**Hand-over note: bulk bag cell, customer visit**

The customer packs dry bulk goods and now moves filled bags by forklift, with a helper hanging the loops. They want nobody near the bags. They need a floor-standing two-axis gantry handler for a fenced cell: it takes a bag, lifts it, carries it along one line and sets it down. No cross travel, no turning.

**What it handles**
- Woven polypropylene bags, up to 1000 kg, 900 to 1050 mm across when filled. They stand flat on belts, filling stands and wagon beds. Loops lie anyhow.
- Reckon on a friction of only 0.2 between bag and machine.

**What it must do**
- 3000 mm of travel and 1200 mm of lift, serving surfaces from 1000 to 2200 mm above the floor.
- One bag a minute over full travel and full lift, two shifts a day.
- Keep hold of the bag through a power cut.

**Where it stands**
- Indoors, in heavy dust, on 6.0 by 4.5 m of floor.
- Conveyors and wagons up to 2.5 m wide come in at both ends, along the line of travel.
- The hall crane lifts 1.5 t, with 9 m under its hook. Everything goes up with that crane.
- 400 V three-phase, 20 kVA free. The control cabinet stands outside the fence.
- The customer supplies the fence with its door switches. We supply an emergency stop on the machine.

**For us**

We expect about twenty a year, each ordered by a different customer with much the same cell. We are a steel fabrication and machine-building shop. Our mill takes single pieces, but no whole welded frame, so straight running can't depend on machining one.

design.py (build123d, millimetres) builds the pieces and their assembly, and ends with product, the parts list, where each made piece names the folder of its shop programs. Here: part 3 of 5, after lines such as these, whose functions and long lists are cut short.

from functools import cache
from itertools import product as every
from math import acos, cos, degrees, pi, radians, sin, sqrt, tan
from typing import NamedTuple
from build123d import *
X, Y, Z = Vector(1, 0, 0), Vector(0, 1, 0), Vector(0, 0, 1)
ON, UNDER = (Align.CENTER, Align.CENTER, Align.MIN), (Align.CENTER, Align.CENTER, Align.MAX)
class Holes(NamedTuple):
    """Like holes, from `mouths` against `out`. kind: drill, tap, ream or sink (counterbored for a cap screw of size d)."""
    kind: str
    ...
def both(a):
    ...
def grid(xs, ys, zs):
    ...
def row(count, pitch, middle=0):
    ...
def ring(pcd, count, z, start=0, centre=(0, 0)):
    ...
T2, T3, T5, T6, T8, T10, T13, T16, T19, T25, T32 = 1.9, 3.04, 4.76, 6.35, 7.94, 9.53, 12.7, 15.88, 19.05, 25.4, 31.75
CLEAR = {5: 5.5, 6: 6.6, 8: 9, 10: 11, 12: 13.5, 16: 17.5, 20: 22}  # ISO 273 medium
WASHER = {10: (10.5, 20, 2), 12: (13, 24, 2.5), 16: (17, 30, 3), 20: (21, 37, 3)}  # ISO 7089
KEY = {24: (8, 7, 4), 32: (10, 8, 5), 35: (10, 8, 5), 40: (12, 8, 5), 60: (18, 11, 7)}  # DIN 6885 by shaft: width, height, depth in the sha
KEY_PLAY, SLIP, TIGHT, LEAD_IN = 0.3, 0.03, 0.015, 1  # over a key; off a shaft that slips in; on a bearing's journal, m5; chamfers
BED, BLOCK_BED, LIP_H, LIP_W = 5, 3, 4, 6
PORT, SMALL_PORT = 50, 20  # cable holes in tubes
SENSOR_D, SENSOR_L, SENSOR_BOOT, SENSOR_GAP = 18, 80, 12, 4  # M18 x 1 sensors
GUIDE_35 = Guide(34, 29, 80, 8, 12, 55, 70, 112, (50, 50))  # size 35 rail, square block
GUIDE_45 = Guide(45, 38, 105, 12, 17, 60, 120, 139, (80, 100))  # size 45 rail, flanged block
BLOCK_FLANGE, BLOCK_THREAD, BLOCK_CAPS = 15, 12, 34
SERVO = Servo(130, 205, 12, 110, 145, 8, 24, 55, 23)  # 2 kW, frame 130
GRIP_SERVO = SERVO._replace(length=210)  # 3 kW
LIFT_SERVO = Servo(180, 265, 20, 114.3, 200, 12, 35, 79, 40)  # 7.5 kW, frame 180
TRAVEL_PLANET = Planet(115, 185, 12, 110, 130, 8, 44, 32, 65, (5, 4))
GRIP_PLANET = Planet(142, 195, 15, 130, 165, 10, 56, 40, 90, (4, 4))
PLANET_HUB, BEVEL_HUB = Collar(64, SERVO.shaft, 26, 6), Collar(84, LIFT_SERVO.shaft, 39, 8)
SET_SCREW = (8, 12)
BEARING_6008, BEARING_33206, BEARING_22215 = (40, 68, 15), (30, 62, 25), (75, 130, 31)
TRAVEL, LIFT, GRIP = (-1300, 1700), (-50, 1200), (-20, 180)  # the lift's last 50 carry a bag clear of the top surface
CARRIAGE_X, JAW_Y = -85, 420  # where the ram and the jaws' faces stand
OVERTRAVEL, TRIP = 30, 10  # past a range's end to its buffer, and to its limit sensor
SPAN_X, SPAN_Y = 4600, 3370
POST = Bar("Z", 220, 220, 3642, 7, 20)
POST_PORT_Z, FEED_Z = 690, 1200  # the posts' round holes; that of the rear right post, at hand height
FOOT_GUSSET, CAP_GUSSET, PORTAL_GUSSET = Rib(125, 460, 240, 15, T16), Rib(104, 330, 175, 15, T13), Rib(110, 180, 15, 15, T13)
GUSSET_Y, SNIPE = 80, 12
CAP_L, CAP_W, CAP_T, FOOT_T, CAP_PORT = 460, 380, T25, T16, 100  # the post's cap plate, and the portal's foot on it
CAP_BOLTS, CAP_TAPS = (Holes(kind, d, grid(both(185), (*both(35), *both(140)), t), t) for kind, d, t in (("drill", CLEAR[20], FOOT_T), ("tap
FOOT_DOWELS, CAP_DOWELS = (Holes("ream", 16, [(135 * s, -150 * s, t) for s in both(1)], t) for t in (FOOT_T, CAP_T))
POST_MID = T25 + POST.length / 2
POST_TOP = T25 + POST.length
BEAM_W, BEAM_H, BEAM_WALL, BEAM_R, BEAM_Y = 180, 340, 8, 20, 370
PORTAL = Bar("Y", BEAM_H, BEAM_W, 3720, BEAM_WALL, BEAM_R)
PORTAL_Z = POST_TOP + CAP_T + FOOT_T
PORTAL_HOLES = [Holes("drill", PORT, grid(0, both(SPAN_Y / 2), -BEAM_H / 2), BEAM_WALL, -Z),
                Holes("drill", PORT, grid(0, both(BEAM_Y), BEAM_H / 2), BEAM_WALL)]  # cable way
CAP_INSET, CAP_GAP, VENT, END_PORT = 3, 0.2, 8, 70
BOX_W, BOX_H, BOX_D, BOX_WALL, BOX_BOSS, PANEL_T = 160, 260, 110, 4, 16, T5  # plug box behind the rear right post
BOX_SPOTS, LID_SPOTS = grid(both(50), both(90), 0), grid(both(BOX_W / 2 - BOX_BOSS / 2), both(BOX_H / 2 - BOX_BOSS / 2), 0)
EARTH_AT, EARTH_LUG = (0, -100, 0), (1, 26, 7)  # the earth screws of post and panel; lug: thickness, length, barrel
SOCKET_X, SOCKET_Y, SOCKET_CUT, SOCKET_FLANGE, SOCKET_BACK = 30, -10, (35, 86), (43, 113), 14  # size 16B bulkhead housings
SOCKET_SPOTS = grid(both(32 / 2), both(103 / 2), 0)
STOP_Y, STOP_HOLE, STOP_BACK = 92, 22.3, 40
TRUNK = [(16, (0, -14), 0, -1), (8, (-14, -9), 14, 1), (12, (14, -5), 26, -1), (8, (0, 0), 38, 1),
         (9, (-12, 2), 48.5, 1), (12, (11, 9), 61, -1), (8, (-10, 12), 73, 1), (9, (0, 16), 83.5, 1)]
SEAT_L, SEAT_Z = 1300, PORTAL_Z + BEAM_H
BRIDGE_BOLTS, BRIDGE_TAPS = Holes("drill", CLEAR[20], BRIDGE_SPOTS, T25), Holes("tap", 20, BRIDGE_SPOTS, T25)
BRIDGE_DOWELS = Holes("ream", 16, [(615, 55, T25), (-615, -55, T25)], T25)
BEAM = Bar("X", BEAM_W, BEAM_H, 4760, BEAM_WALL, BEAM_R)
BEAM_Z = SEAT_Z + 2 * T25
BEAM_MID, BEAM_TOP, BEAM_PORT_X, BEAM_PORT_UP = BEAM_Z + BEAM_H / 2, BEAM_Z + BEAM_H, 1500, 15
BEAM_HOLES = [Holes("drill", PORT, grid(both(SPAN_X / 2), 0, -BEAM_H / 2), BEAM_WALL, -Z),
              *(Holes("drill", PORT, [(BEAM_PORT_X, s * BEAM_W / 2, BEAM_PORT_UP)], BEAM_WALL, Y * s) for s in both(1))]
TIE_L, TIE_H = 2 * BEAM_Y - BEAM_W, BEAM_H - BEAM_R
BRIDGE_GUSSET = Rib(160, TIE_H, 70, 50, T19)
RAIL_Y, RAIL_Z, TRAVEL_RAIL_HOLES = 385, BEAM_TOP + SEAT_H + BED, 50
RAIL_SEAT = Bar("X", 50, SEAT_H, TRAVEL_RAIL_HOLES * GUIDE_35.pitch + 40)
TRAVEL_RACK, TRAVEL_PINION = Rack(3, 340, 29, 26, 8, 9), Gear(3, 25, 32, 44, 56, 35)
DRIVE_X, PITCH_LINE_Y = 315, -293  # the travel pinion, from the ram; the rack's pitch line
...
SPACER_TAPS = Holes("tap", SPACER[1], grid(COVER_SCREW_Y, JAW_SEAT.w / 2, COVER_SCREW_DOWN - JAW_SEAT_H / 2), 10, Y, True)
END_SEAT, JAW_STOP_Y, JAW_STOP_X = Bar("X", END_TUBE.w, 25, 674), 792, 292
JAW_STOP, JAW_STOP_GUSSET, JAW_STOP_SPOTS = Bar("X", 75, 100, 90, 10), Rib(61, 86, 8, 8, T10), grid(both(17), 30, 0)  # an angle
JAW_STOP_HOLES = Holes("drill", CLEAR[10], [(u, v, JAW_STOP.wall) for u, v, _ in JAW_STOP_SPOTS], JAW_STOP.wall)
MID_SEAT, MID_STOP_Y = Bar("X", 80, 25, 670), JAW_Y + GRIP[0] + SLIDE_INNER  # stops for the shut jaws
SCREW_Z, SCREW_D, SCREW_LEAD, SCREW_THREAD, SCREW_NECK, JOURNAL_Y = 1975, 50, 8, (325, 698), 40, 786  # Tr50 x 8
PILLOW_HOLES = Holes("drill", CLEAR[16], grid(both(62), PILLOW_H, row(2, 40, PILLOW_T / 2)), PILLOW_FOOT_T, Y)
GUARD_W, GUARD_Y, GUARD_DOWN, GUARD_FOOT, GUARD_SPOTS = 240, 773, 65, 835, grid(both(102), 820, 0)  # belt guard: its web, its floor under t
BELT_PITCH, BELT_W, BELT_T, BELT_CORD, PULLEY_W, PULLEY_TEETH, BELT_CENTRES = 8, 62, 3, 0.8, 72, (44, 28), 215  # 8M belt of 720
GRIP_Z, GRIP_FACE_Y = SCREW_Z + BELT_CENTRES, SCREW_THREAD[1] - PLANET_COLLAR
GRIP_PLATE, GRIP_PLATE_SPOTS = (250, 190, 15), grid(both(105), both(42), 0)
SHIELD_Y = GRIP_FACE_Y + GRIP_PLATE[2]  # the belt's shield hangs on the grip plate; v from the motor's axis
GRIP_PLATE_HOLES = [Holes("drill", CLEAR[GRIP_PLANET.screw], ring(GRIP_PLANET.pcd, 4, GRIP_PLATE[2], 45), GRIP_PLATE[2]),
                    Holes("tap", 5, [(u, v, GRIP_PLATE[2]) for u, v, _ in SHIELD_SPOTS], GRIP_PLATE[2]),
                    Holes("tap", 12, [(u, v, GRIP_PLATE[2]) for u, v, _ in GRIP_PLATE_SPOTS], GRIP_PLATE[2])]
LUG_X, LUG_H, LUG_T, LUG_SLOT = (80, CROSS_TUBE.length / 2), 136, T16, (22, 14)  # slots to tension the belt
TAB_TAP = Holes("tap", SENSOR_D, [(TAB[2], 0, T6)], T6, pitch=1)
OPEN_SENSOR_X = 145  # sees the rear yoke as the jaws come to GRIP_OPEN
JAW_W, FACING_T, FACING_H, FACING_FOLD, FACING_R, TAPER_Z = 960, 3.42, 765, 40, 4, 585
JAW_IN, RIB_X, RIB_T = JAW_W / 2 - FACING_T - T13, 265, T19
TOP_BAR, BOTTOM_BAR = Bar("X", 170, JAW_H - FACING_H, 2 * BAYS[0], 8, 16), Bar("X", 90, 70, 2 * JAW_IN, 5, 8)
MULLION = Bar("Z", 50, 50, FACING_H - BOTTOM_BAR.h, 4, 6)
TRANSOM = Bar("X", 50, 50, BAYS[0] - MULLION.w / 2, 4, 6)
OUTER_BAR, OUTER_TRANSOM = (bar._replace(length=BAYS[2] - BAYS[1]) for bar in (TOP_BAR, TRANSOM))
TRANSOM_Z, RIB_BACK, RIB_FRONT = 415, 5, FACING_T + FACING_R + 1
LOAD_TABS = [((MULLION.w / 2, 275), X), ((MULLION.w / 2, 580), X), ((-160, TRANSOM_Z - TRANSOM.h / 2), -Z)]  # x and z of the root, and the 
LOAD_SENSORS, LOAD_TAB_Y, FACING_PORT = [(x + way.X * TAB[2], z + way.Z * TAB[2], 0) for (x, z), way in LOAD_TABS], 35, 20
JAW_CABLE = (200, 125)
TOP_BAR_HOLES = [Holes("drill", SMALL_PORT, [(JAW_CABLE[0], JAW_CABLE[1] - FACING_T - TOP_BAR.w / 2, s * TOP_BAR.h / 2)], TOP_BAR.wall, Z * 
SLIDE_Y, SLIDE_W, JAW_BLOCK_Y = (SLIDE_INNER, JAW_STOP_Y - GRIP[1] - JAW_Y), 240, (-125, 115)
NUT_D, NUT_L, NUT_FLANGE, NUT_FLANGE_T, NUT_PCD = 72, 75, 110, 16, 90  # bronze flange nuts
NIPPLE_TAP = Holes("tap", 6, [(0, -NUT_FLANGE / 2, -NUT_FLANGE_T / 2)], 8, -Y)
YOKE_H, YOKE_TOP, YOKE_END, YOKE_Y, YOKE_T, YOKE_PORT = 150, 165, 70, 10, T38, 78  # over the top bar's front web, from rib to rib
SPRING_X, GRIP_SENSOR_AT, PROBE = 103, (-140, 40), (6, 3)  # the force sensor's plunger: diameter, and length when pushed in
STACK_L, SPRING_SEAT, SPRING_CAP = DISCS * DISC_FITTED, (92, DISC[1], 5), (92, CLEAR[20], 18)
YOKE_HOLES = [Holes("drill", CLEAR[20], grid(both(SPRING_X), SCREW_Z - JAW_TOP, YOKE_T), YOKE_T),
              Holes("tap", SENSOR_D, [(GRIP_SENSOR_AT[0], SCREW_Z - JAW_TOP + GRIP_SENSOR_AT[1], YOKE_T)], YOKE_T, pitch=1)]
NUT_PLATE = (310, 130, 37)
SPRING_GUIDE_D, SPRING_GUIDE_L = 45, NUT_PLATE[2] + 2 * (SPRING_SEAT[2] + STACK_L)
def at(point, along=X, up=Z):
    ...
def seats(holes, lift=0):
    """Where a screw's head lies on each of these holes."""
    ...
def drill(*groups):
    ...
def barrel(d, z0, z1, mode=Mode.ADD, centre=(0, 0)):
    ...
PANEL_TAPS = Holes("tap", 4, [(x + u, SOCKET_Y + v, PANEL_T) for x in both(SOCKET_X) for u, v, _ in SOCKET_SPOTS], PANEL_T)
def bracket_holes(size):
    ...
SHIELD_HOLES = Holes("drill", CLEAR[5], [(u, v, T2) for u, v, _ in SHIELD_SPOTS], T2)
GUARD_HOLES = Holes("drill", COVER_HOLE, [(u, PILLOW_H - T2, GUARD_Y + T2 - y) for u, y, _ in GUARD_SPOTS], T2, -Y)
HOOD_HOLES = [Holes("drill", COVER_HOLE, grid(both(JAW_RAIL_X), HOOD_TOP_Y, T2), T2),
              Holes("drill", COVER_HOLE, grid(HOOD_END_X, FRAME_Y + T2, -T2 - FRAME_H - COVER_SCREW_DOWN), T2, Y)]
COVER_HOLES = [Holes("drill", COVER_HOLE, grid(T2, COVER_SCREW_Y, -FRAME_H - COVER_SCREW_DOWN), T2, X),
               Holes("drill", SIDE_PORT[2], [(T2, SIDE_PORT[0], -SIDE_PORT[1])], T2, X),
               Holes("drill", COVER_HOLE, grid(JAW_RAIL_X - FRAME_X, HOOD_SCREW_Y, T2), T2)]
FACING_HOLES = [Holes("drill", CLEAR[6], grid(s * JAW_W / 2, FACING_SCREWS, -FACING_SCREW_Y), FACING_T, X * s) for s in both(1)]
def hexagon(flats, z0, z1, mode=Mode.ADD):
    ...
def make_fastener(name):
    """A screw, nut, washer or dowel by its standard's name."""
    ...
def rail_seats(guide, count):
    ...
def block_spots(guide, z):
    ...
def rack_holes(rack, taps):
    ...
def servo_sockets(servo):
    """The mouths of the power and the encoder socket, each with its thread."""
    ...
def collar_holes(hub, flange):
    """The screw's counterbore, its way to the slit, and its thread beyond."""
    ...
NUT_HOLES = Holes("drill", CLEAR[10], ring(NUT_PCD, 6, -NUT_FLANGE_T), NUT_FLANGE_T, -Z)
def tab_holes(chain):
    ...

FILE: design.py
def make_end_link(chain):
    """With its tab, and behind that the comb for the cable ties."""
    near, end = (chain.w + chain.inner_w) / 4, TAB_HOLE_X + TAB_L / 2
    with BuildPart() as part:
        with BuildSketch(Plane.XY.offset(near)):
            Circle(chain.h / 2)
            Polygon((0, -chain.h / 2), (end, -chain.h / 2), (end, 0), (0, chain.h / 2), align=None)
            Circle(chain.h / 6, mode=Mode.SUBTRACT)
        extrude(amount=chain.w / 2 - near)
        with Locations((TAB_HOLE_X, -chain.inner_h / 2 - tab_holes(chain).depth / 2)):
            Box(TAB_L, tab_holes(chain).depth, chain.w / 2, align=ON)
        mirror(about=Plane.XY)
        with Locations((end - 6, -COMB_UNDER, 0)):
            Box(6, chain.inner_h / 2 - COMB_UNDER, chain.inner_w, align=(Align.MIN, Align.MAX, Align.CENTER))
        with Locations(*grid(end, -COMB_UNDER, row(int(chain.inner_w / COMB_PITCH), COMB_PITCH))):
            Box(COMB_L, 5, COMB_PITCH / 2, align=(Align.MIN, Align.MAX, Align.CENTER))
            with Locations((COMB_L, 0, 0)):
                Box(5, 5, 0.8 * COMB_PITCH, align=(Align.MAX, Align.MAX, Align.CENTER))
        drill(tab_holes(chain))
    return part.part


def make_sensor(plunger=None):
    with BuildPart() as part:
        if plunger:
            barrel(plunger[0], -plunger[1], 0)
        barrel(SENSOR_D, 0, SENSOR_L)
        barrel(9, SENSOR_L, SENSOR_L + SENSOR_BOOT)
    return part.part


def make_sensor_nut():
    with BuildPart() as part:
        hexagon(24, 0, 4)
        barrel(SENSOR_D, 0, 4, Mode.SUBTRACT)
    return part.part


def make_distributor():
    """With its keyed M12 plugs in place."""
    with BuildPart() as part:
        with BuildSketch():
            RectangleRounded(*DISTRIBUTOR[:2], 8)
        extrude(amount=DISTRIBUTOR[2])
        for x, y, _ in DISTRIBUTOR_PORTS:
            barrel(15, DISTRIBUTOR[2], DISTRIBUTOR[2] + PORT_H, centre=(x, y))
        drill(Holes("drill", CLEAR[5], [(x, y, DISTRIBUTOR[2]) for x, y, _ in DISTRIBUTOR_SCREWS], DISTRIBUTOR[2]))
    return part.part


BOX_LID_TAPS = Holes("tap", 6, [(x, y, BOX_D) for x, y, _ in LID_SPOTS], 15)
BOX_HOLES = Holes("drill", CLEAR[6], [(x, y, BOX_WALL) for x, y, _ in BOX_SPOTS], BOX_WALL)
EARTH_HOLE = Holes("drill", CLEAR[6], [(*EARTH_AT[:2], BOX_WALL)], BOX_WALL)


def make_plug_box():
    with BuildPart() as part:
        with BuildSketch():
            RectangleRounded(BOX_W, BOX_H, BOX_BOSS / 2)
        extrude(amount=BOX_D)
        with BuildSketch(Plane.XY.offset(BOX_WALL)):
            Rectangle(BOX_W - 2 * BOX_WALL, BOX_H - 2 * BOX_WALL)
            with Locations(*LID_SPOTS):
                Rectangle(BOX_BOSS, BOX_BOSS, mode=Mode.SUBTRACT)
        extrude(amount=BOX_D, mode=Mode.SUBTRACT)
        barrel(PORT + 10, 0, BOX_WALL, Mode.SUBTRACT)
        drill(BOX_LID_TAPS, BOX_HOLES, EARTH_HOLE)
    return part.part


def make_socket():
    with BuildPart() as part:
        Box(*SOCKET_FLANGE, 4, align=ON)
        Box(SOCKET_CUT[0] + 4, SOCKET_CUT[1] + 4, 28, align=ON)
        Box(SOCKET_CUT[0] - 3, SOCKET_CUT[1] - 3, SOCKET_BACK, align=UNDER)
        with Locations((0, 0, 14)):
            Box(SOCKET_CUT[0] - 2, SOCKET_CUT[1] - 2, 14, align=ON, mode=Mode.SUBTRACT)
        drill(Holes("drill", 4.5, [(x, y, 4) for x, y, _ in SOCKET_SPOTS], 4))
    return part.part


def make_tray_socket():
    """Its foot at the origin, its mouth toward -X."""
    with BuildPart() as part:
        Box(CONNECTOR_FOOT[0], CONNECTOR[1], CONNECTOR_FOOT[1], align=ON)
        with Locations((-(CONNECTOR_FOOT[0] + CONNECTOR[0]) / 2, 0)):
            Box(*CONNECTOR, align=ON)
        drill(CONNECTOR_HOLES)
    return part.part


def make_chain_plug():
    with BuildPart() as part:
        with BuildSketch(Plane.YZ.offset(-CONNECTOR_FOOT[0] / 2 - CONNECTOR[0])):
            with Locations((0, CONNECTOR[2] / 2)):
                RectangleRounded(CONNECTOR[1], CONNECTOR[2] - 3, 6)
        extrude(amount=-CONNECTOR_HOOD)
    return part.part


CONNECTOR_HOLES = Holes("drill", CLEAR[6], grid(0, both(TAB_HOLE_Y), CONNECTOR_FOOT[1]), CONNECTOR_FOOT[1])


def make_stop_button():
    with BuildPart() as part:
        barrel(22, -STOP_BACK, 0)
        barrel(30, 0, 12)
        barrel(20, 12, 20)
        barrel(40, 20, 34)
        fillet(part.edges().sort_by(Axis.Z)[-1], 8)
    return part.part


def make_button_nut():
    with BuildPart() as part:
        hexagon(27, 0, 6)
        barrel(22, 0, 6, Mode.SUBTRACT)
    return part.part


def make_earth_lug():
    t, long, barrel_d = EARTH_LUG
    with BuildPart() as part:
        with BuildSketch():
            Circle(6)
            Rectangle(long, barrel_d, align=(Align.MIN, Align.CENTER))
            Circle(3.2, mode=Mode.SUBTRACT)
        extrude(amount=t)
        with Locations(at((long, 0, barrel_d / 2 + t / 2), Y, X)):
            Cylinder(barrel_d / 2, long / 2, align=UNDER)
    return part.part


def make_earth_washer():
    with BuildPart() as part:
        barrel(11, 0, EARTH_LUG[0])
        barrel(6.4, 0, EARTH_LUG[0], Mode.SUBTRACT)
        with PolarLocations(5.5, 12):
            Box(0.8, 1, EARTH_LUG[0], align=ON, mode=Mode.SUBTRACT)
    return part.part


def make_grommet(d, wall):
    """Pushed in from the side of its lip."""
    with BuildPart() as part:
        barrel(d, -wall, 0)
        barrel(d + 8, 0, 3)
        barrel(d - 4, -wall, 3, Mode.SUBTRACT)
    return part.part


def make_cable_entry():
    """A split rubber plug that grips each of the trunk cables."""
    with BuildPart() as part:
        barrel(PORT, -POST.wall, 0)
        barrel(PORT + 8, 0, 3)
        for d, across, _, _ in TRUNK:
            barrel(d, -POST.wall, 3, Mode.SUBTRACT, across)
    return part.part


def make_cable_clip():
    """Its screw hole at the origin, its eye toward +X."""
    with BuildPart() as part:
        with BuildSketch(Plane.XZ):
            with Locations((CLIP_TAIL, CLIP_D / 2 + 2)):
                Circle(CLIP_D / 2 + 2)
            with Locations(((CLIP_TAIL - 6) / 2, 0.8)):
                Rectangle(CLIP_TAIL + 6, 1.6)
            with Locations((CLIP_TAIL, CLIP_D / 2 + 2)):
                Circle(CLIP_D / 2, mode=Mode.SUBTRACT)
        extrude(amount=6, both=True)
        barrel(CLEAR[5], 0, 1.6, Mode.SUBTRACT)
    return part.part


# ================================================================ where each copy stands
def on(parents, *places):
    return [parent * place for parent in parents for place in places]


def standing(root, out, t, rise=Z):
    """A gusset of thickness t, with its corner at `root`."""
    return at(root, out, out.cross(rise)) * Pos(0, 0, -t / 2)


def far(holes):
    """The same holes from their other end."""
    return holes._replace(mouths=[Vector(p) - holes.out * holes.depth for p in holes.mouths], out=-holes.out)


def up(places, lift):
    return on(places, Pos(0, 0, lift))


def key_place(shaft, z, _):
    return at((shaft / 2 - KEY[shaft][2], 0, z), Z, X)


HALF_TURN = Rot(0, 0, 180)
SIDES = [HALF_TURN, Location()]  # front and rear, or left and right
CORNERS = [Pos(p) for p in grid(both(SPAN_X / 2), both(SPAN_Y / 2), 0)]
POSTS = [corner * turn for corner, turn in zip(CORNERS, (HALF_TURN, Location(), Location(), HALF_TURN))]
PORTALS = [Pos(x, 0, PORTAL_Z) for x in both(SPAN_X / 2)]
BEAMS = [Pos(0, y, BEAM_MID) for y in both(BEAM_Y)]
SEATS = [at((x, 0, SEAT_Z), Y) for x in both(SPAN_X / 2)]
BUFFERS = [at((s * UPRIGHT_X, y, BEAM_TOP), Y * s, X * s) for s in both(1) for y in both(RAIL_Y)]
HEADS = [at((x, y, BUFFER_Z), Y, X * -s) for s, x in zip(both(1), HEAD_X) for y in both(RAIL_Y)]
CAPS = (on(PORTALS, *(at((0, s * (PORTAL.length / 2 - CAP_INSET - T8), BEAM_H / 2), X, Y * s) for s in both(1)))
        + on(BEAMS[::-1], *(at((s * (BEAM.length / 2 - CAP_INSET - T8), 0, 0), Y, X * s) for s in both(1))))
TRAYS = [Pos(x, CHAIN_Y, CHAIN_FLOOR - T2) for x in TRAY_X]
BOX = POSTS[3] * at((0, -POST.h / 2, FEED_Z), X, -Y)
PANEL = BOX * Pos(0, 0, BOX_D)
EARTHS = [BOX * seats(EARTH_HOLE)[0] * Rot(0, 0, 90), PANEL * at(EARTH_AT, X, -Z)]  # the serrated washer lies on the metal, the lug on the washer
CARRIAGE, CENTRE = Pos(CARRIAGE_X, 0, DECK), Pos(CARRIAGE_X, 0, 0)
PAIR = on([CENTRE], *SIDES)
STAND = CARRIAGE * Pos(DRIVE_X, DRIVE_Y, 0)
SHAFT = STAND * at((0, 0, 0), -Y)
GEARBOX = CARRIAGE * at((GEARBOX_X, LIFT_Y, LIFT_Z), -Y, -X)
LIFT_MOTOR = GEARBOX * at((BEVEL_OFFSET, BEVEL_FLANGE_V, BEVEL_Z), Z, Y)
GRIP_REDUCER = CENTRE * at((0, GRIP_FACE_Y, GRIP_Z), X, -Y)
MOTORS = [STAND * at((0, 0, STAND_H + TRAVEL_PLANET.length), -X), GRIP_REDUCER * Pos(0, 0, GRIP_PLANET.length)]
JACKS = [STAND * at((0, STAND_D / 2, JACK.h / 2), X, Y), CARRIAGE * at((-CHEEK_X - JACK.h / 2, LIFT_Y - LIFT_PLATE_U[0], LIFT_Z), Z, Y)]
FELTS = [CARRIAGE * at((*FELT_AT[:2], -DECK_T), X.rotate(Axis.Z, FELT_ANGLE), -Z), CARRIAGE * at((-HOUSING_X, LIFT_Y - LIFT_FELT_U, LIFT_Z), Y, X)]
JAWS = on(PAIR, Pos(0, JAW_Y, JAW_BOTTOM))
YOKES = on(JAWS, at((0, YOKE_Y, SCREW_Z - JAW_BOTTOM), -X, Y))
SCREW = CENTRE * at((0, 0, SCREW_Z), X, Y)
LUGS = [GRIP_REDUCER, CENTRE * at((0, GRIP_FACE_Y - LUG_T, GRIP_Z), -X, Y)]
OPEN_TAB_Z = GRIP_Z - LUG_H / 2 + 5


def link_places(chain, first_pin):
    """The fixed run leaves its end link along -X, the bend turns toward +Y; the last place is the moving end link's."""
    places, here = [], first_pin * HALF_TURN
    for bend in chain.bends():
        places.append(here * Rot(0, 0, -bend))
        here = places[-1] * Pos(chain.pitch, 0, 0)
    return places, [first_pin, here * Rot(180, 0, 0)]


CHAINS = {"Travel": TRAVEL_CHAIN, "Lift": LIFT_CHAIN}

LINKS = {"Travel": link_places(TRAVEL_CHAIN, at((CHAIN_FIXED_X - TAB_HOLE_X, CHAIN_Y, CHAIN_FLOOR + TAB_RISE + TRAVEL_CHAIN.h / 2), X, -Y)),
         "Lift": link_places(LIFT_CHAIN, CARRIAGE * at((LIFT_CHAIN_X, LIFT_CHAIN_Y, MAST[1] - BRACKET_TAB_DOWN + TAB_HOLE_X), -Z, -Y))}


def plugs(motor, servo, *ways):
    return [motor * at(mouth, way, X) for (mouth, _), way in zip(servo_sockets(servo), ways)]


TRAVEL_PLUGS, GRIP_PLUGS, LIFT_PLUGS = plugs(MOTORS[0], SERVO, -Y, -Y), plugs(MOTORS[1], GRIP_SERVO, Z, Y + Z), plugs(LIFT_MOTOR, LIFT_SERVO, -Y, -Y)

AT = {
    # posts and portals
    "Base plate": POSTS,
    "Post": up(POSTS[:3], POST_MID),
    "Feed post": up(POSTS[3:], POST_MID),
    "Foot gusset": on(POSTS, *(standing(out * POST.w / 2 + Z * T25, out, FOOT_GUSSET.t) for out in (X, Y, -X, -Y))),
    "Cap gusset": on(POSTS, *(standing((s * POST.w / 2, y, POST_TOP), X * s, CAP_GUSSET.t, -Z) for s in both(1) for y in both(GUSSET_Y))),
    "Cap plate": up(CORNERS, POST_TOP),
    "Portal foot": up(CORNERS, POST_TOP + CAP_T),
    "Portal beam": up(PORTALS, BEAM_H / 2),
    "Portal gusset": on(CORNERS, *(standing((s * BEAM_W / 2, y, PORTAL_Z), X * s, PORTAL_GUSSET.t) for s in both(1) for y in both(GUSSET_Y))),
    "Tube cap": CAPS[:3] + CAPS[4:5],
    "Port cap": CAPS[3:4] + CAPS[5:],
    "Bridge seat": SEATS,
    "Plug box": [BOX],
    "Cable entry": [BOX],
    "Earth washer": EARTHS,
    "Earth lug": up(EARTHS, EARTH_LUG[0]),
    "Plug panel": [PANEL],
    "Socket": on([PANEL], *(Pos(x, SOCKET_Y, PANEL_T) for x in both(SOCKET_X))),
    "Stop button": [PANEL * Pos(0, STOP_Y, PANEL_T)],
    "Button nut": [PANEL * at((0, STOP_Y, 0), X, -Z)],
    # bridge
    "Bridge beam": BEAMS,
    "Bridge foot": up(SEATS, T25),
    "Tie plate": [at((x - T19 / 2, 0, BEAM_Z + TIE_H / 2), Y, X) for x in both(SPAN_X / 2)],
    "Bridge gusset": [standing((x, s * (BEAM_Y + BEAM_W / 2), BEAM_Z), Y * s, BRIDGE_GUSSET.t) for x in both(SPAN_X / 2) for s in both(1)],
    "Rail seat": [Pos(0, y, BEAM_TOP + RAIL_SEAT.h / 2) for y in both(RAIL_Y)],
    "Rack seat": [Pos(RACK_X, RACK_SEAT_Y, BEAM_TOP + RACK_SEAT.h / 2)],
    "Travel rail": [Pos(0, y, RAIL_Z) for y in both(RAIL_Y)],
    "Travel rack": [Pos(RACK_X, PITCH_LINE_Y, RAIL_Z)],
    "Buffer upright": BUFFERS,
    "Upright gusset": on(BUFFERS, standing((0, 0, T19), Z, UPRIGHT_GUSSET.t, Y)),
    "Long arm": [Pos(LONG_ARM.length / 2 - UPRIGHT_X, y, BUFFER_Z) for y in both(RAIL_Y)],
    "Short arm": [Pos(UPRIGHT_X - SHORT_ARM.length / 2, y, BUFFER_Z) for y in both(RAIL_Y)],
    "Buffer head": up(HEADS, -T13),
    "Travel buffer": HEADS,
    "Sensor flag": [Pos(CARRIAGE_X + x + end + s * (TRIP + FLAG.length / 2), FLAG_Y, BEAM_TOP + FLAG.h / 2) for s, x, end in zip(both(1), SENSOR_X[1:], TRAVEL)]
                   + [CARRIAGE * at(((RAM.w + FLAG.h) / 2, RAM_FLAG_Y, z - end - s * (TRIP + FLAG.length / 2)), Z, X) for s, z, end in zip(both(1), SENSOR_Z[1:], LIFT)],
    "Tray arm": on(TRAYS, *(Pos(x, TRAY_ARM_Y - CHAIN_Y, -TRAY_ARM.w / 2) for x in TRAY_ARMS)),
    "Tray": TRAYS,
    "Tray socket": [TRAYS[1] * Pos(TRAY_ARMS[1], 0, T2)],
    "Grommet": on(up(PORTALS[1:], BEAM_H / 2), *(seats(holes)[1] for holes in PORTAL_HOLES)) + on(BEAMS[1:], seats(BEAM_HOLES[0])[1], *seats(BEAM_HOLES[2])),
    # carriage
    "Travel block": [at((CARRIAGE_X + x, s * RAIL_Y, RAIL_Z), X * s) for s in both(1) for x in BLOCK_X],
    "Deck": up([CARRIAGE], -DECK_T),
    "Guide wall": on(PAIR, at((0, WALL_IN, DECK - WALL_DOWN), -X, Y)),
    "Drive cheek": [CARRIAGE * at((-HOUSING_X, 0, 0), -Y, -X)],
    "Sensor cheek": [CARRIAGE * at((HOUSING_X, 0, 0), Y, X)],
    "Cheek grommet": on([CARRIAGE], *(at((s * CHEEK_X, *CHEEK_PORT), Y, X * s) for s in both(1))),
    "Deck grommet": on(up([CARRIAGE], -DECK_T), *seats(DECK_CABLE)),
    "Skirt": on(PAIR, at((HOUSING_X, 0, DECK - DECK_T - SKIRT_H), Y, X)),
    "Stop leg": [CARRIAGE * Pos(0, LEG_Y, -WALL_DOWN - LEG.length / 2)],
    "Lift block": on(PAIR, *(at((0, RAM.h + LIFT_RISE, DECK + z), Z, Y) for z in LIFT_BLOCK_Z)),
    "Jack block": up(JACKS, JACK_GAP + JACK.length / 2),
    "Tow arm": [CARRIAGE * Pos(DECK_X[0] + TOW_W / 2, 0, 0)],
    "Chain mast": [CARRIAGE * at((MAST_X, LIFT_CHAIN_Y, 0), -X)],
    "Lubricator": [CARRIAGE * Pos(PUMP_AT)],
    "Distributor": [CARRIAGE * at((*DISTRIBUTOR_AT, 0), Y), CENTRE * at((CROSS_TUBE.length / 2, 0, FRAME_MID), Y, -X)],
    # travel drive
    "Drive stand": [STAND],
    "Pinion shaft": [SHAFT],
    "Shaft bearing inner": on([SHAFT], Pos(0, 0, -NOSE_L), Pos(0, 0, SEAT_END - BEARING_6008[2])),
    "Outer spacer": [STAND * Pos(0, 0, BEARING_6008[2] - NOSE_L)],
    "Inner spacer": [STAND * Pos(0, 0, BEARING_6008[2] - NOSE_L)],
    "Lock nut": [SHAFT * Pos(0, 0, SEAT_END)],
    "Bearing cap": [STAND * at((0, 0, -NOSE_L), X, -Z)],
    "Shaft key": [SHAFT * key_place(*SHAFT_KEYS[0])],
    "Coupling key": [SHAFT * key_place(*SHAFT_KEYS[1])],
    "Travel pinion": [SHAFT * Pos(0, 0, PINION_Z)],
    "Travel washer": [SHAFT * at((0, 0, PINION_Z), X, -Z)],
    "Coupling": [SHAFT * Pos(0, 0, COUPLING_Z)],
    "Travel reducer case": up(MOTORS[:1], -TRAVEL_PLANET.length),
    "Travel reducer output": [SHAFT * Pos(0, 0, STAND_H)],
    "Servo case": MOTORS[:1],
    "Motor plug": TRAVEL_PLUGS + LIFT_PLUGS[1:] + GRIP_PLUGS,
    "Travel felt axle": [at(FELTS[0].position, Y, -Z)],
    "Travel felt": up(FELTS[:1], TRAVEL_FELT_OFF),
    # lift drive
    "Lift plate": up([GEARBOX], -LIFT_PLATE_T),
    "Gearbox case": [GEARBOX],
    "Lift servo case": [LIFT_MOTOR],
    "Lift plug": LIFT_PLUGS[:1],
    "Lift pinion": up([GEARBOX], -LIFT_FACE),
    "Lift key": on(up([GEARBOX], -LIFT_FACE), key_place(*LIFT_KEY)),
    "Lift washer": up([GEARBOX], BEVEL_END),
    "Lift felt axle": [at(FELTS[1].position, Z, X)],
    "Lift felt": up(FELTS[1:], LIFT_FELT_OFF),
    # ram
    "Ram flange": [CENTRE * Pos(0, 0, RAM_Z - FLANGE_T)],
    "Ram tube": [CENTRE * turn * Pos(0, -RAM.h / 2, RAM_MID) for turn in reversed(SIDES)],
    "Ram gusset": on(PAIR, *(standing((x, RAM.h, RAM_Z), Y, RAM_GUSSET.t) for x in both(RAM_GUSSET_AT[0])),
                     *(standing((s * RAM.w / 2, RAM_GUSSET_AT[1], RAM_Z), X * s, RAM_GUSSET.t) for s in both(1))),
    "Lift rail seat": on(PAIR, at((0, RAM.h + LIFT_SEAT.h / 2, LIFT_RAIL_Z), Z, Y)),
    "Lift rail": on(PAIR, at((0, RAM.h + LIFT_RISE, LIFT_RAIL_Z), Z, Y)),
    "Lift rack seat": [CENTRE * at((-(RAM.w + LIFT_RACK_SEAT.h) / 2, LIFT_RACK_Y + LIFT_RACK.hole_in, LIFT_RACK_Z), Z, -X)],
    "Lift rack": [CENTRE * at((-RAM.w / 2 - LIFT_RISE, LIFT_RACK_Y + LIFT_RACK.back, LIFT_RACK_Z), Z, -X)],
    "Ram cap": up([CENTRE], RAM_TOP),
    "Ram head": up([CENTRE], HEAD_Z),
    "Head rib": [CENTRE * at((HEAD_RIB_X, 0, HEAD_Z + HEAD_T), -Y, -X)],
    "Drop block": on(PAIR, Pos(0, DROP_Y, HEAD_Z - DROP_BLOCK.h / 2)),
    "Head grommet": [CENTRE * Pos(*RAM_PORT_AT[:2], HEAD_Z + HEAD_T)],
    "Chain horn": [CENTRE * Pos(HORN_X, LIFT_CHAIN_Y, HEAD_Z + HEAD_T)],
    "Shelf pad": on(PAIR, at((0, RAM.h, SHELF_Z), X, Y)),
    "Stop shelf": on(PAIR, at((0, RAM.h + T19, SHELF_Z), -X, -Z)),
    "Shelf finger": on(PAIR, Pos(-FINGER_X, RAM.h + T19 + FINGER[0] / 2, SHELF_Z)),
    "Centring ring": up([CENTRE], RAM_Z - FLANGE_T - RECESS_H),
    # clamp
    "Clamp pad": up([CENTRE], FRAME_TOP),
    "Side tube": on(PAIR, Pos(JAW_RAIL_X, 0, FRAME_MID)),
    "Cross tube": on(PAIR, Pos(0, CROSS_Y, FRAME_MID)),
    "End tube": on(PAIR, Pos(0, END_Y, FRAME_MID)),
    "Jaw rail seat": on(PAIR, at((JAW_RAIL_X, 0, FRAME_Z - JAW_SEAT.h / 2), Y, -Z)),
    "Jaw rail": on(PAIR, at((JAW_RAIL_X, 0, JAW_RAIL_Z), Y, -Z)),
    "End seat": on(PAIR, at((0, END_Y, FRAME_Z - END_SEAT.h / 2), -X, -Z)),
    "Middle seat": on(PAIR, at((0, MID_STOP_Y - MID_SEAT.w / 2, FRAME_Z - MID_SEAT.h / 2), X, -Z)),
    "Motor lug": LUGS,
    "Grip plate": up([GRIP_REDUCER], -GRIP_PLATE[2]),
    "Grip reducer case": [GRIP_REDUCER],
    "Grip servo case": MOTORS[1:],
    "Motor pulley": [CENTRE * at((0, SCREW_THREAD[1], GRIP_Z), X, Y)],
    "Screw pulley": up([SCREW], SCREW_THREAD[1]),
    "Belt": [CENTRE * at((0, SCREW_THREAD[1] + (PULLEY_W - BELT_W) / 2, SCREW_Z), Z, Y)],
    "Belt shield": [CENTRE * at((0, SHIELD_Y, GRIP_Z), -X, Y)],
    "Belt guard": [CENTRE * at((0, GUARD_Y + T2, SCREW_Z), X, -Y)],
    "Cable clip": on(PAIR, Pos(JAW_RAIL_X, 0, FRAME_MID) * seats(CLIP_TAP)[0]),
    "Lead screw": [SCREW],
    "Bearing block": on(PAIR, at((0, JOURNAL_Y, SCREW_Z), -X, Y)),
    "Jaw stop": on(PAIR, *(at((x, JAW_STOP_Y, STOP_SEAT_Z), -X, -Z) for x in both(JAW_STOP_X)))
                + on(PAIR, *(at((x, MID_STOP_Y, STOP_SEAT_Z), X, -Z) for x in both(JAW_STOP_X))),
    "Side cover": on(PAIR, Pos(FRAME_X, 0, FRAME_TOP)),
    "Hood": up(PAIR, FRAME_TOP + T2),
    # jaws
    "Top bar": on(JAWS, Pos(0, FACING_T + TOP_BAR.w / 2, JAW_H - TOP_BAR.h / 2)),
    "Outer bar": on(JAWS, *(Pos(x, FACING_T + TOP_BAR.w / 2, JAW_H - TOP_BAR.h / 2) for x in both(JAW_IN - OUTER_BAR.length / 2))),
    "Bottom bar": on(JAWS, Pos(0, FACING_T + BOTTOM_BAR.w / 2, BOTTOM_BAR.h / 2)),
    "Mullion": on(JAWS, Pos(0, FACING_T + MULLION.h / 2, BOTTOM_BAR.h + MULLION.length / 2)),
    "Transom": on(JAWS, *(Pos(x, FACING_T + TRANSOM.w / 2, TRANSOM_Z) for x in both((MULLION.w + TRANSOM.length) / 2))),
    "Outer transom": on(JAWS, *(Pos(x, FACING_T + TRANSOM.w / 2, TRANSOM_Z) for x in both(JAW_IN - OUTER_TRANSOM.length / 2))),
    "End rib": on(JAWS, *(at((x - T13 / 2, 0, 0), Y, X) for x in both(JAW_IN + T13 / 2))),
    "Inner rib": on(JAWS, *(at((x - RIB_T / 2, 0, 0), Y, X) for x in both(RIB_X))),
    "Facing": on(JAWS, at((0, 0, 0), X, -Y)),
    "Slide plate": on(JAWS, *(Pos(x, 0, JAW_H + RISER_H) for x in both(JAW_RAIL_X))),
    "Jaw block": on(JAWS, *(at((s * JAW_RAIL_X, y, JAW_RAIL_Z - JAW_BOTTOM), Y * s, -Z) for s in both(1) for y in JAW_BLOCK_Y)),
    "Yoke": on(YOKES, Pos(0, JAW_TOP - SCREW_Z, 0)),
    "Sensor tab": on(JAWS, *(at((x, LOAD_TAB_Y, z), way, Y) for (x, z), way in LOAD_TABS)) + [CENTRE * at((OPEN_SENSOR_X, GRIP_FACE_Y - LUG_T, OPEN_TAB_Z), -Y)],
    "Nut plate": up(YOKES, -NUT_PLATE[2]),
    "Cover flange": on(YOKES, at((0, 0, -NUT_PLATE[2] - NUT_FLANGE_T), X, -Z)),
    "Spring guide": on(YOKES, *(at((x, 0, 0), X, -Z) for x in both(SPRING_X))),
}
for name, like in {"Shaft bearing outer": "Shaft bearing inner", "Screw bearing inner": "Bearing block", "Screw bearing outer": "Bearing block", "Lead nut": "Nut plate",
                   "Travel reducer input": "Travel reducer case", "Travel reducer carrier": "Travel reducer output", "Chain plug": "Tray socket",
                   "Gearbox wheel": "Gearbox case", "Gearbox input": "Lift servo case", "Lift bearing inner": "Lift plate", "Lift bearing outer": "Lift plate",
                   **{f"Grip reducer {part}": "Grip reducer case" for part in ("output", "carrier", "input")},
                   **{f"{servo} {part}": f"{servo} case" for servo in ("Servo", "Lift servo", "Grip servo") for part in ("stator", "rotor", "brake", "encoder")}}.items():
    AT[name] = AT[like]
for name, guide in (("Travel", GUIDE_35), ("Lift", GUIDE_45), ("Jaw", GUIDE_45)):
    AT.update({f"{name} rail bed": up(AT[f"{name} rail"], -BED), f"{name} block bed": up(AT[f"{name} block"], guide.total)})
for name, rack in (("Travel", TRAVEL_RACK), ("Lift", LIFT_RACK)):
    AT[f"{name} rack bed"] = on(AT[f"{name} rack"], Pos(0, rack.hole_in - rack.back, -BED))
for name, (links, ends) in LINKS.items():
    AT.update({f"{name} inner link": links[::2], f"{name} outer link": links[1::2], f"{name} end link": ends})
AT["Shelf gusset"] = on(AT["Stop shelf"], *(standing((x, SHELF.wall, SHELF.wall), Y, SHELF_GUSSET.t) for x in both(SHELF.length / 2 - T13)))
AT["Stop gusset"] = on(AT["Jaw stop"], *(standing((x, JAW_STOP.wall, JAW_STOP.wall), Y, JAW_STOP_GUSSET.t) for x in both(JAW_STOP.length / 2 - T10)))
AT["Lift buffer"] = on(AT["Stop leg"], *seats(LEG_TAP)) + on(AT["Drop block"], *seats(DROP_TAPS))
AT["Frame grommet"] = on(AT["Cross tube"], *(seat for holes in CROSS_TUBE_HOLES for seat in seats(holes)))
AT["Jaw grommet"] = on(AT["Top bar"], *(seat for holes in TOP_BAR_HOLES for seat in seats(holes)))
AT["Cover spacer"] = on(AT["Jaw rail seat"], *seats(SPACER_TAPS))
AT["Grease nipple"] = on(AT["Lead nut"], *seats(NIPPLE_TAP))
AT["Inner screw cover"], AT["Outer screw cover"] = (up([flange], T3) for flange in AT["Cover flange"])
AT["Spring seat"] = on(AT["Spring guide"], *(Pos(0, 0, NUT_PLATE[2] + k * (SPRING_SEAT[2] + STACK_L)) for k in range(2)))
AT["Disc spring stack"] = up(AT["Spring seat"], SPRING_SEAT[2])
AT["Spring cap"] = up(AT["Spring guide"], SPRING_GUIDE_L)

# sensors: each lock nut's place, and how far the sensing face lies under it
SENSORS = [*((place, DECK - BEAM_TOP - FLAG.h - SENSOR_GAP) for place in on(AT["Deck"], *seats(DECK_SENSORS))),
           *((place, CHEEK_X - RAM.w / 2 - FLAG.h - SENSOR_GAP) for place in on(AT["Sensor cheek"], *seats(CHEEK_SENSORS)) + on(AT["Skirt"][1:], *seats(SKIRT_SENSOR))),
           (AT["Sensor tab"][6] * seats(TAB_TAP)[0], OPEN_TAB_Z + T6 - JAW_TOP - YOKE_H - SENSOR_GAP),
           *((place, LOAD_TAB_Y + T6 - 0.5) for place in on(AT["Sensor tab"][:6], *seats(TAB_TAP))),
           *((place, YOKE_T - PROBE[1]) for place in on(AT["Yoke"], *seats(YOKE_HOLES[1])))]
AT["Sensor nut"] = [place for place, _ in SENSORS]
SENSOR_FACES = [place * Pos(0, 0, -down) for place, down in SENSORS]
AT.update({"Sensor": SENSOR_FACES[:7], "Load sensor": SENSOR_FACES[7:13], "Force sensor": SENSOR_FACES[13:]})


def through(name, *holes, lift=0):
    return on(AT[name], *(seat for group in holes for seat in seats(group, lift)))


def set_screws(name, shaft, *levels):
    return on(AT[name], *(at((0, (shaft - SLIP) / 2 + SET_SCREW[1], z), X, Y) for z in levels))


LUG_SEATS = [GRIP_REDUCER * Pos(u, v, LUG_T) for u, v, _ in GRIP_PLATE_SPOTS]
BLOCK_SEATS = [at(p, X, -Z) for p in block_spots(GUIDE_45, GUIDE_45.total - BLOCK_FLANGE)]
FASTENERS = {
    "Cap washer": ("ISO7089 M20", through("Portal foot", CAP_BOLTS)),
    "Cap bolt": ("ISO4017 M20x45", through("Portal foot", CAP_BOLTS, lift=WASHER[20][2])),
    "Cap dowel": ("ISO2338 16x36", through("Cap plate", CAP_DOWELS, lift=-21)),
    "Bridge washer": ("ISO7089 M20", through("Bridge foot", BRIDGE_BOLTS)),
    "Bridge bolt": ("ISO4017 M20x50", through("Bridge foot", BRIDGE_BOLTS, lift=WASHER[20][2])),
    "Bridge dowel": ("ISO2338 16x45", through("Bridge seat", BRIDGE_DOWELS, lift=-22.5)),
    "Box screw": ("ISO4762 M6x12", through("Plug box", BOX_HOLES)),
    "Earth screw": ("ISO4762 M6x16", [*up(EARTHS[:1], 2 * EARTH_LUG[0]), PANEL * Pos(*EARTH_AT[:2], PANEL_T)]),
    "Earth nut": ("ISO4032 M6", up(EARTHS[1:], 2 * EARTH_LUG[0])),
    "Panel screw": ("ISO7380 M6x16", through("Plug box", BOX_LID_TAPS, lift=PANEL_T)),
    "Socket screw": ("ISO4762 M4x8", through("Plug panel", PANEL_TAPS, lift=4)),
    "Travel rail screw": ("ISO4762 M8x35", on(AT["Travel rail"], *rail_seats(GUIDE_35, TRAVEL_RAIL_HOLES))),
    "Travel rack screw": ("ISO4762 M8x40", through("Travel rack", rack_holes(TRAVEL_RACK, RACK_TAPS))),
    "Tray screw": ("ISO7380 M6x12", on(TRAYS, *(Pos(p) for p in grid(TRAY_ARMS, TRAY_SPOTS[:2], T2)))),
    "Connector screw": ("ISO4762 M6x16", through("Tray socket", CONNECTOR_HOLES)),
    "Travel chain screw": ("ISO4762 M6x20", through("Travel end link", tab_holes(TRAVEL_CHAIN))),
    "Deck screw": ("ISO4762 M8x45", through("Deck", DECK_SCREWS)),
    "Lift block screw": ("ISO4762 M10x40", on(AT["Lift block"], *BLOCK_SEATS)),
    "Jack screw": (f"ISO4017 M12x{JACK_L}", up(JACKS, JACK_L)),
    "Jack nut": ("ISO4032 M12", up(JACKS, JACK_GAP + JACK.length)),
    "Tow screw": ("ISO4762 M8x25", through("Tow arm", TOW_HOLES)),
    "Mast screw": ("ISO4762 M8x25", through("Chain mast", bracket_holes(MAST)[0])),
    "Horn screw": ("ISO4762 M8x20", through("Chain horn", bracket_holes(HORN)[0])),
    "Lift chain screw": ("ISO4762 M6x16", through("Lift end link", tab_holes(LIFT_CHAIN))),
    "Distributor screw": ("ISO4762 M5x30", on(AT["Distributor"], *(Pos(x, y, DISTRIBUTOR[2]) for x, y, _ in DISTRIBUTOR_SCREWS))),
    "Lubricator screw": ("ISO4762 M6x16", on(AT["Lubricator"], *map(Pos, PUMP_SCREWS))),
    "Stand washer": ("ISO7089 M12", through("Drive stand", STAND_SCREWS)),
    "Stand screw": ("ISO4762 M12x45", through("Drive stand", STAND_SCREWS, lift=WASHER[12][2])),
    "Bearing cap screw": ("ISO4762 M5x16", through("Bearing cap", BEARING_CAP_HOLES)),
    "Travel pinion screw": ("ISO10642 M10x25", up(AT["Travel washer"], TRAVEL_WASHER[1])),
    "Reducer screw": ("ISO4762 M8x30", through("Drive stand", far(STAND_TOP))),
    "Grip reducer screw": ("ISO4762 M10x30", through("Grip plate", far(GRIP_PLATE_HOLES[0]))),
    "Set screw": ("ISO4026 M%dx%d" % SET_SCREW, set_screws("Coupling", TRAVEL_PLANET.shaft, *COUPLING_SCREWS)
                  + set_screws("Motor pulley", GRIP_PLANET.shaft, PULLEY_W / 2) + set_screws("Screw pulley", SCREW_NECK, PULLEY_W / 2)),
    "Hub screw": ("ISO4762 M6x20", on(MOTORS, *seats(collar_holes(PLANET_HUB, 0)[1]))),
    "Lift hub screw": ("ISO4762 M8x25", on([LIFT_MOTOR], *seats(collar_holes(BEVEL_HUB, 0)[1]))),
    "Servo screw": ("ISO4762 M8x25", on(MOTORS, *(Pos(p) for p in ring(SERVO.pcd, 4, SERVO.flange, 45)))),
    "Gearbox screw": ("ISO4762 M10x45", through("Lift plate", LIFT_PLATE_SINKS)),
    "Lift plate washer": ("ISO7089 M16", through("Lift plate", LIFT_PLATE_SCREWS)),
    "Lift plate screw": ("ISO4762 M16x60", through("Lift plate", LIFT_PLATE_SCREWS, lift=WASHER[16][2])),
    "Lift pinion screw": ("ISO10642 M12x30", up(AT["Lift washer"], LIFT_WASHER[1])),
    "Lift servo screw": ("ISO4762 M12x35", on([LIFT_MOTOR], *(Pos(p) for p in ring(LIFT_SERVO.pcd, 4, LIFT_SERVO.flange, 45)))),
    "Lift rail screw": ("ISO4762 M12x40", on(AT["Lift rail"], *rail_seats(GUIDE_45, LIFT_RAIL_HOLES))),
    "Lift rack screw": ("ISO4762 M12x55", through("Lift rack", rack_holes(LIFT_RACK, LIFT_RACK_TAPS))),
    "Head screw": ("ISO4762 M16x35", through("Ram head", RAM_HEAD_HOLES)),

    "Shelf screw": ("ISO4762 M16x30", through("Stop shelf", SHELF_HOLES)),
    "Flange washer": ("ISO7089 M20", through("Ram flange", FLANGE_BOLTS)),
    "Flange bolt": ("ISO4017 M20x60", through("Ram flange", FLANGE_BOLTS, lift=WASHER[20][2])),
    "Flange dowel": ("ISO2338 16x45", through("Clamp pad", FLANGE_DOWEL, lift=-22.5)),
    "Jaw rail screw": ("ISO4762 M12x45", on(AT["Jaw rail"], *rail_seats(GUIDE_45, JAW_RAIL_HOLES))),
    "Lug washer": ("ISO7089 M12", LUG_SEATS),
    "Lug screw": ("ISO4762 M12x30", up(LUG_SEATS, WASHER[12][2])),
    "Bearing block screw": ("ISO4762 M16x45", through("Bearing block", far(PILLOW_HOLES))),
    "Jaw stop screw": ("ISO4762 M10x30", through("Jaw stop", JAW_STOP_HOLES)),
    "Shield screw": ("ISO7380 M5x8", through("Belt shield", SHIELD_HOLES)),
    "Guard screw": ("ISO7380 M5x8", through("Belt guard", GUARD_HOLES)),
    "Clip screw": ("ISO7380 M5x8", up(AT["Cable clip"], 1.6)),
    "Hood screw": ("ISO7380 M5x12", through("Hood", *HOOD_HOLES)),
    "Cover screw": ("ISO7380 M5x8", through("Side cover", COVER_HOLES[0])),
    "Jaw block screw": ("ISO4762 M10x35", on(AT["Jaw block"], *BLOCK_SEATS)),
    "Facing screw": ("ISO7380 M6x12", through("Facing", *FACING_HOLES)),
    "Nut screw": ("ISO4762 M10x40", through("Lead nut", NUT_HOLES, lift=T3)),
    "Spring screw": ("ISO4762 M20x80", through("Yoke", YOKE_HOLES[0])),
    "Spring cap screw": ("ISO4762 M20x50", up(AT["Spring cap"], SPRING_CAP[2])),
}
AT.update({name: places for name, (_, places) in FASTENERS.items()})


def placed(name, piece=None):
    return [place * (piece or make_fastener(FASTENERS[name][0])) for place in AT[name]]


# ================================================================ cable ways
def spot(place, *point):
    return (place * Pos(*point)).position


def cable(d, finish, *legs):
    """Legs are (body, corner, ...). Each corner is rounded to four diameters; a Location is passed along its X axis."""
    corners = [(body, p.position if isinstance(p, Location) else Vector(p), p) for body, *points in legs for p in points]
    ways = [(b[1] - a[1]).normalized() for a, b in zip(corners, corners[1:])]
    runs = [(b[1] - a[1]).length for a, b in zip(corners, corners[1:])]
    points = [(*corners[0][:2], ways[0])]
    for k, (body, p, given) in enumerate(corners[1:-1]):
        back = min(1 + 4 * d * tan(radians(ways[k].get_angle(ways[k + 1])) / 2), runs[k] * (0.49 if k else 0.98), runs[k + 1] * (0.49 if k + 2 < len(runs) else 0.98))
        if isinstance(given, Location):
            points.append((body, p, spot(given, 1, 0, 0) - p))
        else:
            points += [(body, p - ways[k] * back, ways[k]), (body, p + ways[k + 1] * back, ways[k + 1])]
    points.append((*corners[-1][:2], ways[-1]))
    return {"d": d, "finish": finish, "through": [[body, [round(v, 2) for v in p], [round(v, 4) for v in way]] for body, p, way in points]}


def link_body(name, k):
    return f"{name.lower()} link {k + 1}"


def through_links(name, aside):
    return [(link_body(name, k), link * Pos(CHAINS[name].pitch / 2, 0, -aside)) for k, link in enumerate(LINKS[name][0])]


def at_connector(k, x):
    return spot(AT["Tray socket"][0], x, TRUNK[k][2] - 40, CONNECTOR[2] / 2)


def feed(k):
    """A fixed cable: from a socket, up the post and through portal and beam, along the tray to the tray socket."""
    _, across, _, side = TRUNK[k]
    corners = [Vector(p) for p in [spot(BOX, 0, 0, 8), (SPAN_X / 2, SPAN_Y / 2, FEED_Z), (SPAN_X / 2, SPAN_Y / 2, PORTAL_Z + BEAM_H / 2),
                                   (SPAN_X / 2, BEAM_Y, PORTAL_Z + BEAM_H / 2), (SPAN_X / 2, BEAM_Y, BEAM_MID + BEAM_PORT_UP),
                                   (BEAM_PORT_X, BEAM_Y, BEAM_MID + BEAM_PORT_UP),
                                   (BEAM_PORT_X, CHAIN_Y, BEAM_MID + BEAM_PORT_UP), (1300, CHAIN_Y, BEAM_MID + BEAM_PORT_UP)]]
    aside, socket = spot(BOX, *across, 8) - corners[0], (side * SOCKET_X + across[0] / 2, SOCKET_Y + 2 * across[1])
    way = [spot(BOX, *socket, BOX_D + PANEL_T - SOCKET_BACK), spot(BOX, *socket, 75), spot(BOX, *across, 25)]
    for a, b, c in zip(corners, corners[1:], corners[2:]):
        before, after = (b - a).normalized(), (c - b).normalized()
        way.append(b + aside - before * aside.dot(after))
        aside -= (before + after) * aside.dot(after)
    return "frame", *way, corners[-1] + aside, at_connector(k, 700), at_connector(k, -CONNECTOR_FOOT[0] / 2)


def trunk(k):
    """A chain cable: from the chain plug through the travel chain onto the deck."""
    lane = TRUNK[k][2]
    y, low, high = CHAIN_Y - 40 + lane, *(end.position.Z for end in LINKS["Travel"][1])
    way = [at_connector(k, -CONNECTOR_FOOT[0] / 2 - CONNECTOR[0] - CONNECTOR_HOOD), at_connector(k, -580), (CHAIN_FIXED_X + 80, y, low), (CHAIN_FIXED_X, y, low)]
    return ("frame", *way), *through_links("Travel", lane - 40), ("carriage", deck(-505, y, high - DECK), deck(-425, y, high - DECK), deck(lane - 325, y, 30))


def deck(x, y, z):
    return spot(CARRIAGE, x, y, z)


def ram(x, y, z):
    return spot(CENTRE, x, y, z)


def down_the_ram(k, aside):
    """From the deck through the lift chain and the rear tube to the clamp's frame."""
    lane, y = TRUNK[k][2], LIFT_CHAIN_Y + aside
    return (("carriage", deck(lane - 325, 250, 30), deck(LIFT_CHAIN_X, y + 75, 200),
             deck(LIFT_CHAIN_X, y + 75, 320), deck(LIFT_CHAIN_X, y, 410), deck(LIFT_CHAIN_X, y, MAST[1])),
            *through_links("Lift", aside), ("ram", ram(LIFT_STRAND_X, y, HEAD_Z + HORN[1]), ram(LIFT_STRAND_X, y, RAM_Z + 400), ram(aside, 40, RAM_Z + 150)))


def through_cheeks(k, aside, x):
    return deck(TRUNK[k][2] - 325, CHEEK_PORT[0] + aside, CHEEK_PORT[1] - 6), deck(x, CHEEK_PORT[0] + aside, CHEEK_PORT[1] - 6)


def into_plug(place, d, lead):
    return spot(place, 1.6 * d + lead, 0, 8 + d / 2), spot(place, 1.6 * d, 0, 8 + d / 2)


def into_port(box, k, lead=35):
    return [spot(AT["Distributor"][box], *DISTRIBUTOR_PORTS[k][:2], DISTRIBUTOR[2] + PORT_H + more) for more in (lead, 0)]


def from_sensor(k, lead=30):
    return [spot(SENSOR_FACES[k], 0, 0, SENSOR_L + SENSOR_BOOT + more) for more in (0, lead)]


def from_jaw(side, n):
    """The lead of a jaw's n-th sensor, the force sensor last: in a slack loop up to its clip, then through a cross tube to the clamp's distributor."""
    jaw, frame = (lambda *p: spot(JAWS[side], *p)), (lambda *p: spot(PAIR[side], *p))
    u, v, _ = grid(both(2.6), both(2.6), 0)[n]
    riser, clip = (JAW_CABLE[0] + u, JAW_CABLE[1] + v), (CROSS_TUBE.length / 2 - CLIP_D / 2 - 2 + u, CLIP_Y + v)
    x, low, z = CROSS_PORT_X + 13, FRAME_Z - 35 - v, FRAME_MID + row(4, 6)[n]
    if n < len(LOAD_SENSORS):
        way = *from_sensor(7 + 3 * side + n), jaw(*riser, LOAD_SENSORS[n][1] + 110), jaw(*riser, JAW_H + 125 + v)
    else:
        way = *from_sensor(13 + side, 40), jaw(riser[0], riser[1] + 25, JAW_H + 125 + v)
    return cable(5, SIGNAL, (("front jaw", "rear jaw")[side], *way, jaw(225 + u, 10, JAW_H + 135 + v)),
                 ("ram", frame(290 + u, JAW_Y + 20, low), frame(*clip, low), frame(*clip, z + 50), frame(200, 540, z + 50), frame(200, 330, z),
                  frame(x, 262, z), frame(x, 85, z), *into_port(1, 4 * side + n, 30 + 10 * n)))


def hose(outlet, axle, off, *way):
    """From an outlet of the lubricator to a felt's axle."""
    x, y, z = PUMP_OUTLETS[outlet]
    return cable(HOSE_D, "white plastic", ("carriage", *(spot(AT["Lubricator"][0], x, y - more, z) for more in (0, 38)), *way,
                                           *(spot(AT[axle][0], FELT_INLET + more, 0, off / 2) for more in (45, 0))))


POWER, FEEDBACK, SIGNAL = "black rubber", "dark grey plastic", "black plastic"


# ================================================================ lists for the product
def copies(name, k=0, of=1):
    """The names of a piece's copies, or of the k-th of `of` equal shares of them."""
    count = len(AT[name]) // of
    return [f"{name}-{n + 1}" for n in range(k * count, (k + 1) * count)]


def these(*names):
    return [copy for name in names for copy in (name if isinstance(name, list) else copies(name) if name in AT else [name])]


def place_of(copy):
    name, _, n = copy.rpartition("-")
    return AT[name][int(n) - 1]


def join(how, some, others, count=1):
    """Joins each of `some` to the `count` nearest of `others`."""
    return [[a, b, how] for a in these(some) for b in sorted(these(others), key=lambda b: (place_of(a).position - place_of(b).position).length)[:count]]


def weld(some, others, count=1):
    return join("weld", some, others, count)


def put(names, way=Z, travel=120):
    """Steps for copies that each come in along `way` of their own frame."""
    steps = {}
    for copy in these(names):
        place = place_of(copy)
        steps.setdefault(tuple(round(v, 4) + 0 for v in spot(place, *way) - place.position), []).append(copy)
    return [{"put": copies_, "from": list(from_), "travel": travel} for from_, copies_ in steps.items()]


def bring(names, way, travel):
    """One step for copies or a group that come in along `way` of the product's frame."""
    return [{"put": these(names), "from": list(way), "travel": travel}]


def side_in(names, lift, *ways):
    """Copies that come in from the side, each along the next of `ways`, and then down their own axis."""
    return [{"put": [copy], "path": [list(spot(place_of(copy), 0, 0, lift) - place_of(copy).position), list(ways[k % len(ways)] * 300)]}
            for k, copy in enumerate(these(names))]


def pour(*names):
    return [{"put": these(*names), "in_place": "poured"}]


def first(*names):
    return [{"put": these(*names)}]


def group(name, *steps):
    return [{"group": name, "steps": [step for some in steps for step in some]}]


def thread(male, d, pitch, a, b):
    return {"male": male, "d": d, "pitch": pitch, "from": list(Vector(a)), "to": list(Vector(b))}


def tapped(*groups):
    coarse = {5: 0.8, 6: 1, 8: 1.25, 10: 1.5, 12: 1.75}
    return [thread(False, h.d, h.pitch or coarse[h.d], p, Vector(p) - h.out * h.depth) for h in groups for p in h.mouths]


PAINT, STEEL, BLACK = "#46565f paint", "steel", "blackened steel"
S235, S355, STAINLESS = "mild steel S235", "structural steel S355", "stainless steel 304"
C45, ALLOY_STEEL, CASE_STEEL, SHAFT_STEEL = "steel C45", "alloy steel 42CrMo4", "case-hardening steel 16MnCr5", "hardened shaft steel"


FINE_THREADS = {"Deck": DECK_SENSORS, "Sensor cheek": CHEEK_SENSORS, "Skirt": SKIRT_SENSOR, "Sensor tab": TAB_TAP, "Yoke": YOKE_HOLES[1]}


def made(material, finish, *names):
    return {name: {"folder": name.lower().replace(" ", "_"), "material": material, "finish": finish,
                   **({"threads": tapped(FINE_THREADS[name])} if name in FINE_THREADS else {})}
            for name in names}


def bought(what, finish, grams=None, material="steel", threads=()):
    return {"bought": what, "finish": finish, "material": material, **({"grams": grams} if grams else {}), **({"threads": list(threads)} if threads else {})}


def servo_pieces(name, what, servo, grams):
    sockets = [thread(True, d, 1, mouth, Vector(mouth) - X * 10) for mouth, d in servo_sockets(servo)]
    return {f"{name} case": bought(what, "black paint", grams[0], "aluminium", sockets), f"{name} stator": bought(what, "copper", grams[1]),
            f"{name} rotor": bought(what, STEEL, grams[2]), f"{name} brake": bought(what, BLACK, grams[3]),
            f"{name} encoder": bought(what, "black plastic", grams[4], "PA6")}


def servo_parts(name):
    return these(*(f"{name} {part}" for part in ("case", "stator", "rotor", "brake", "encoder")))
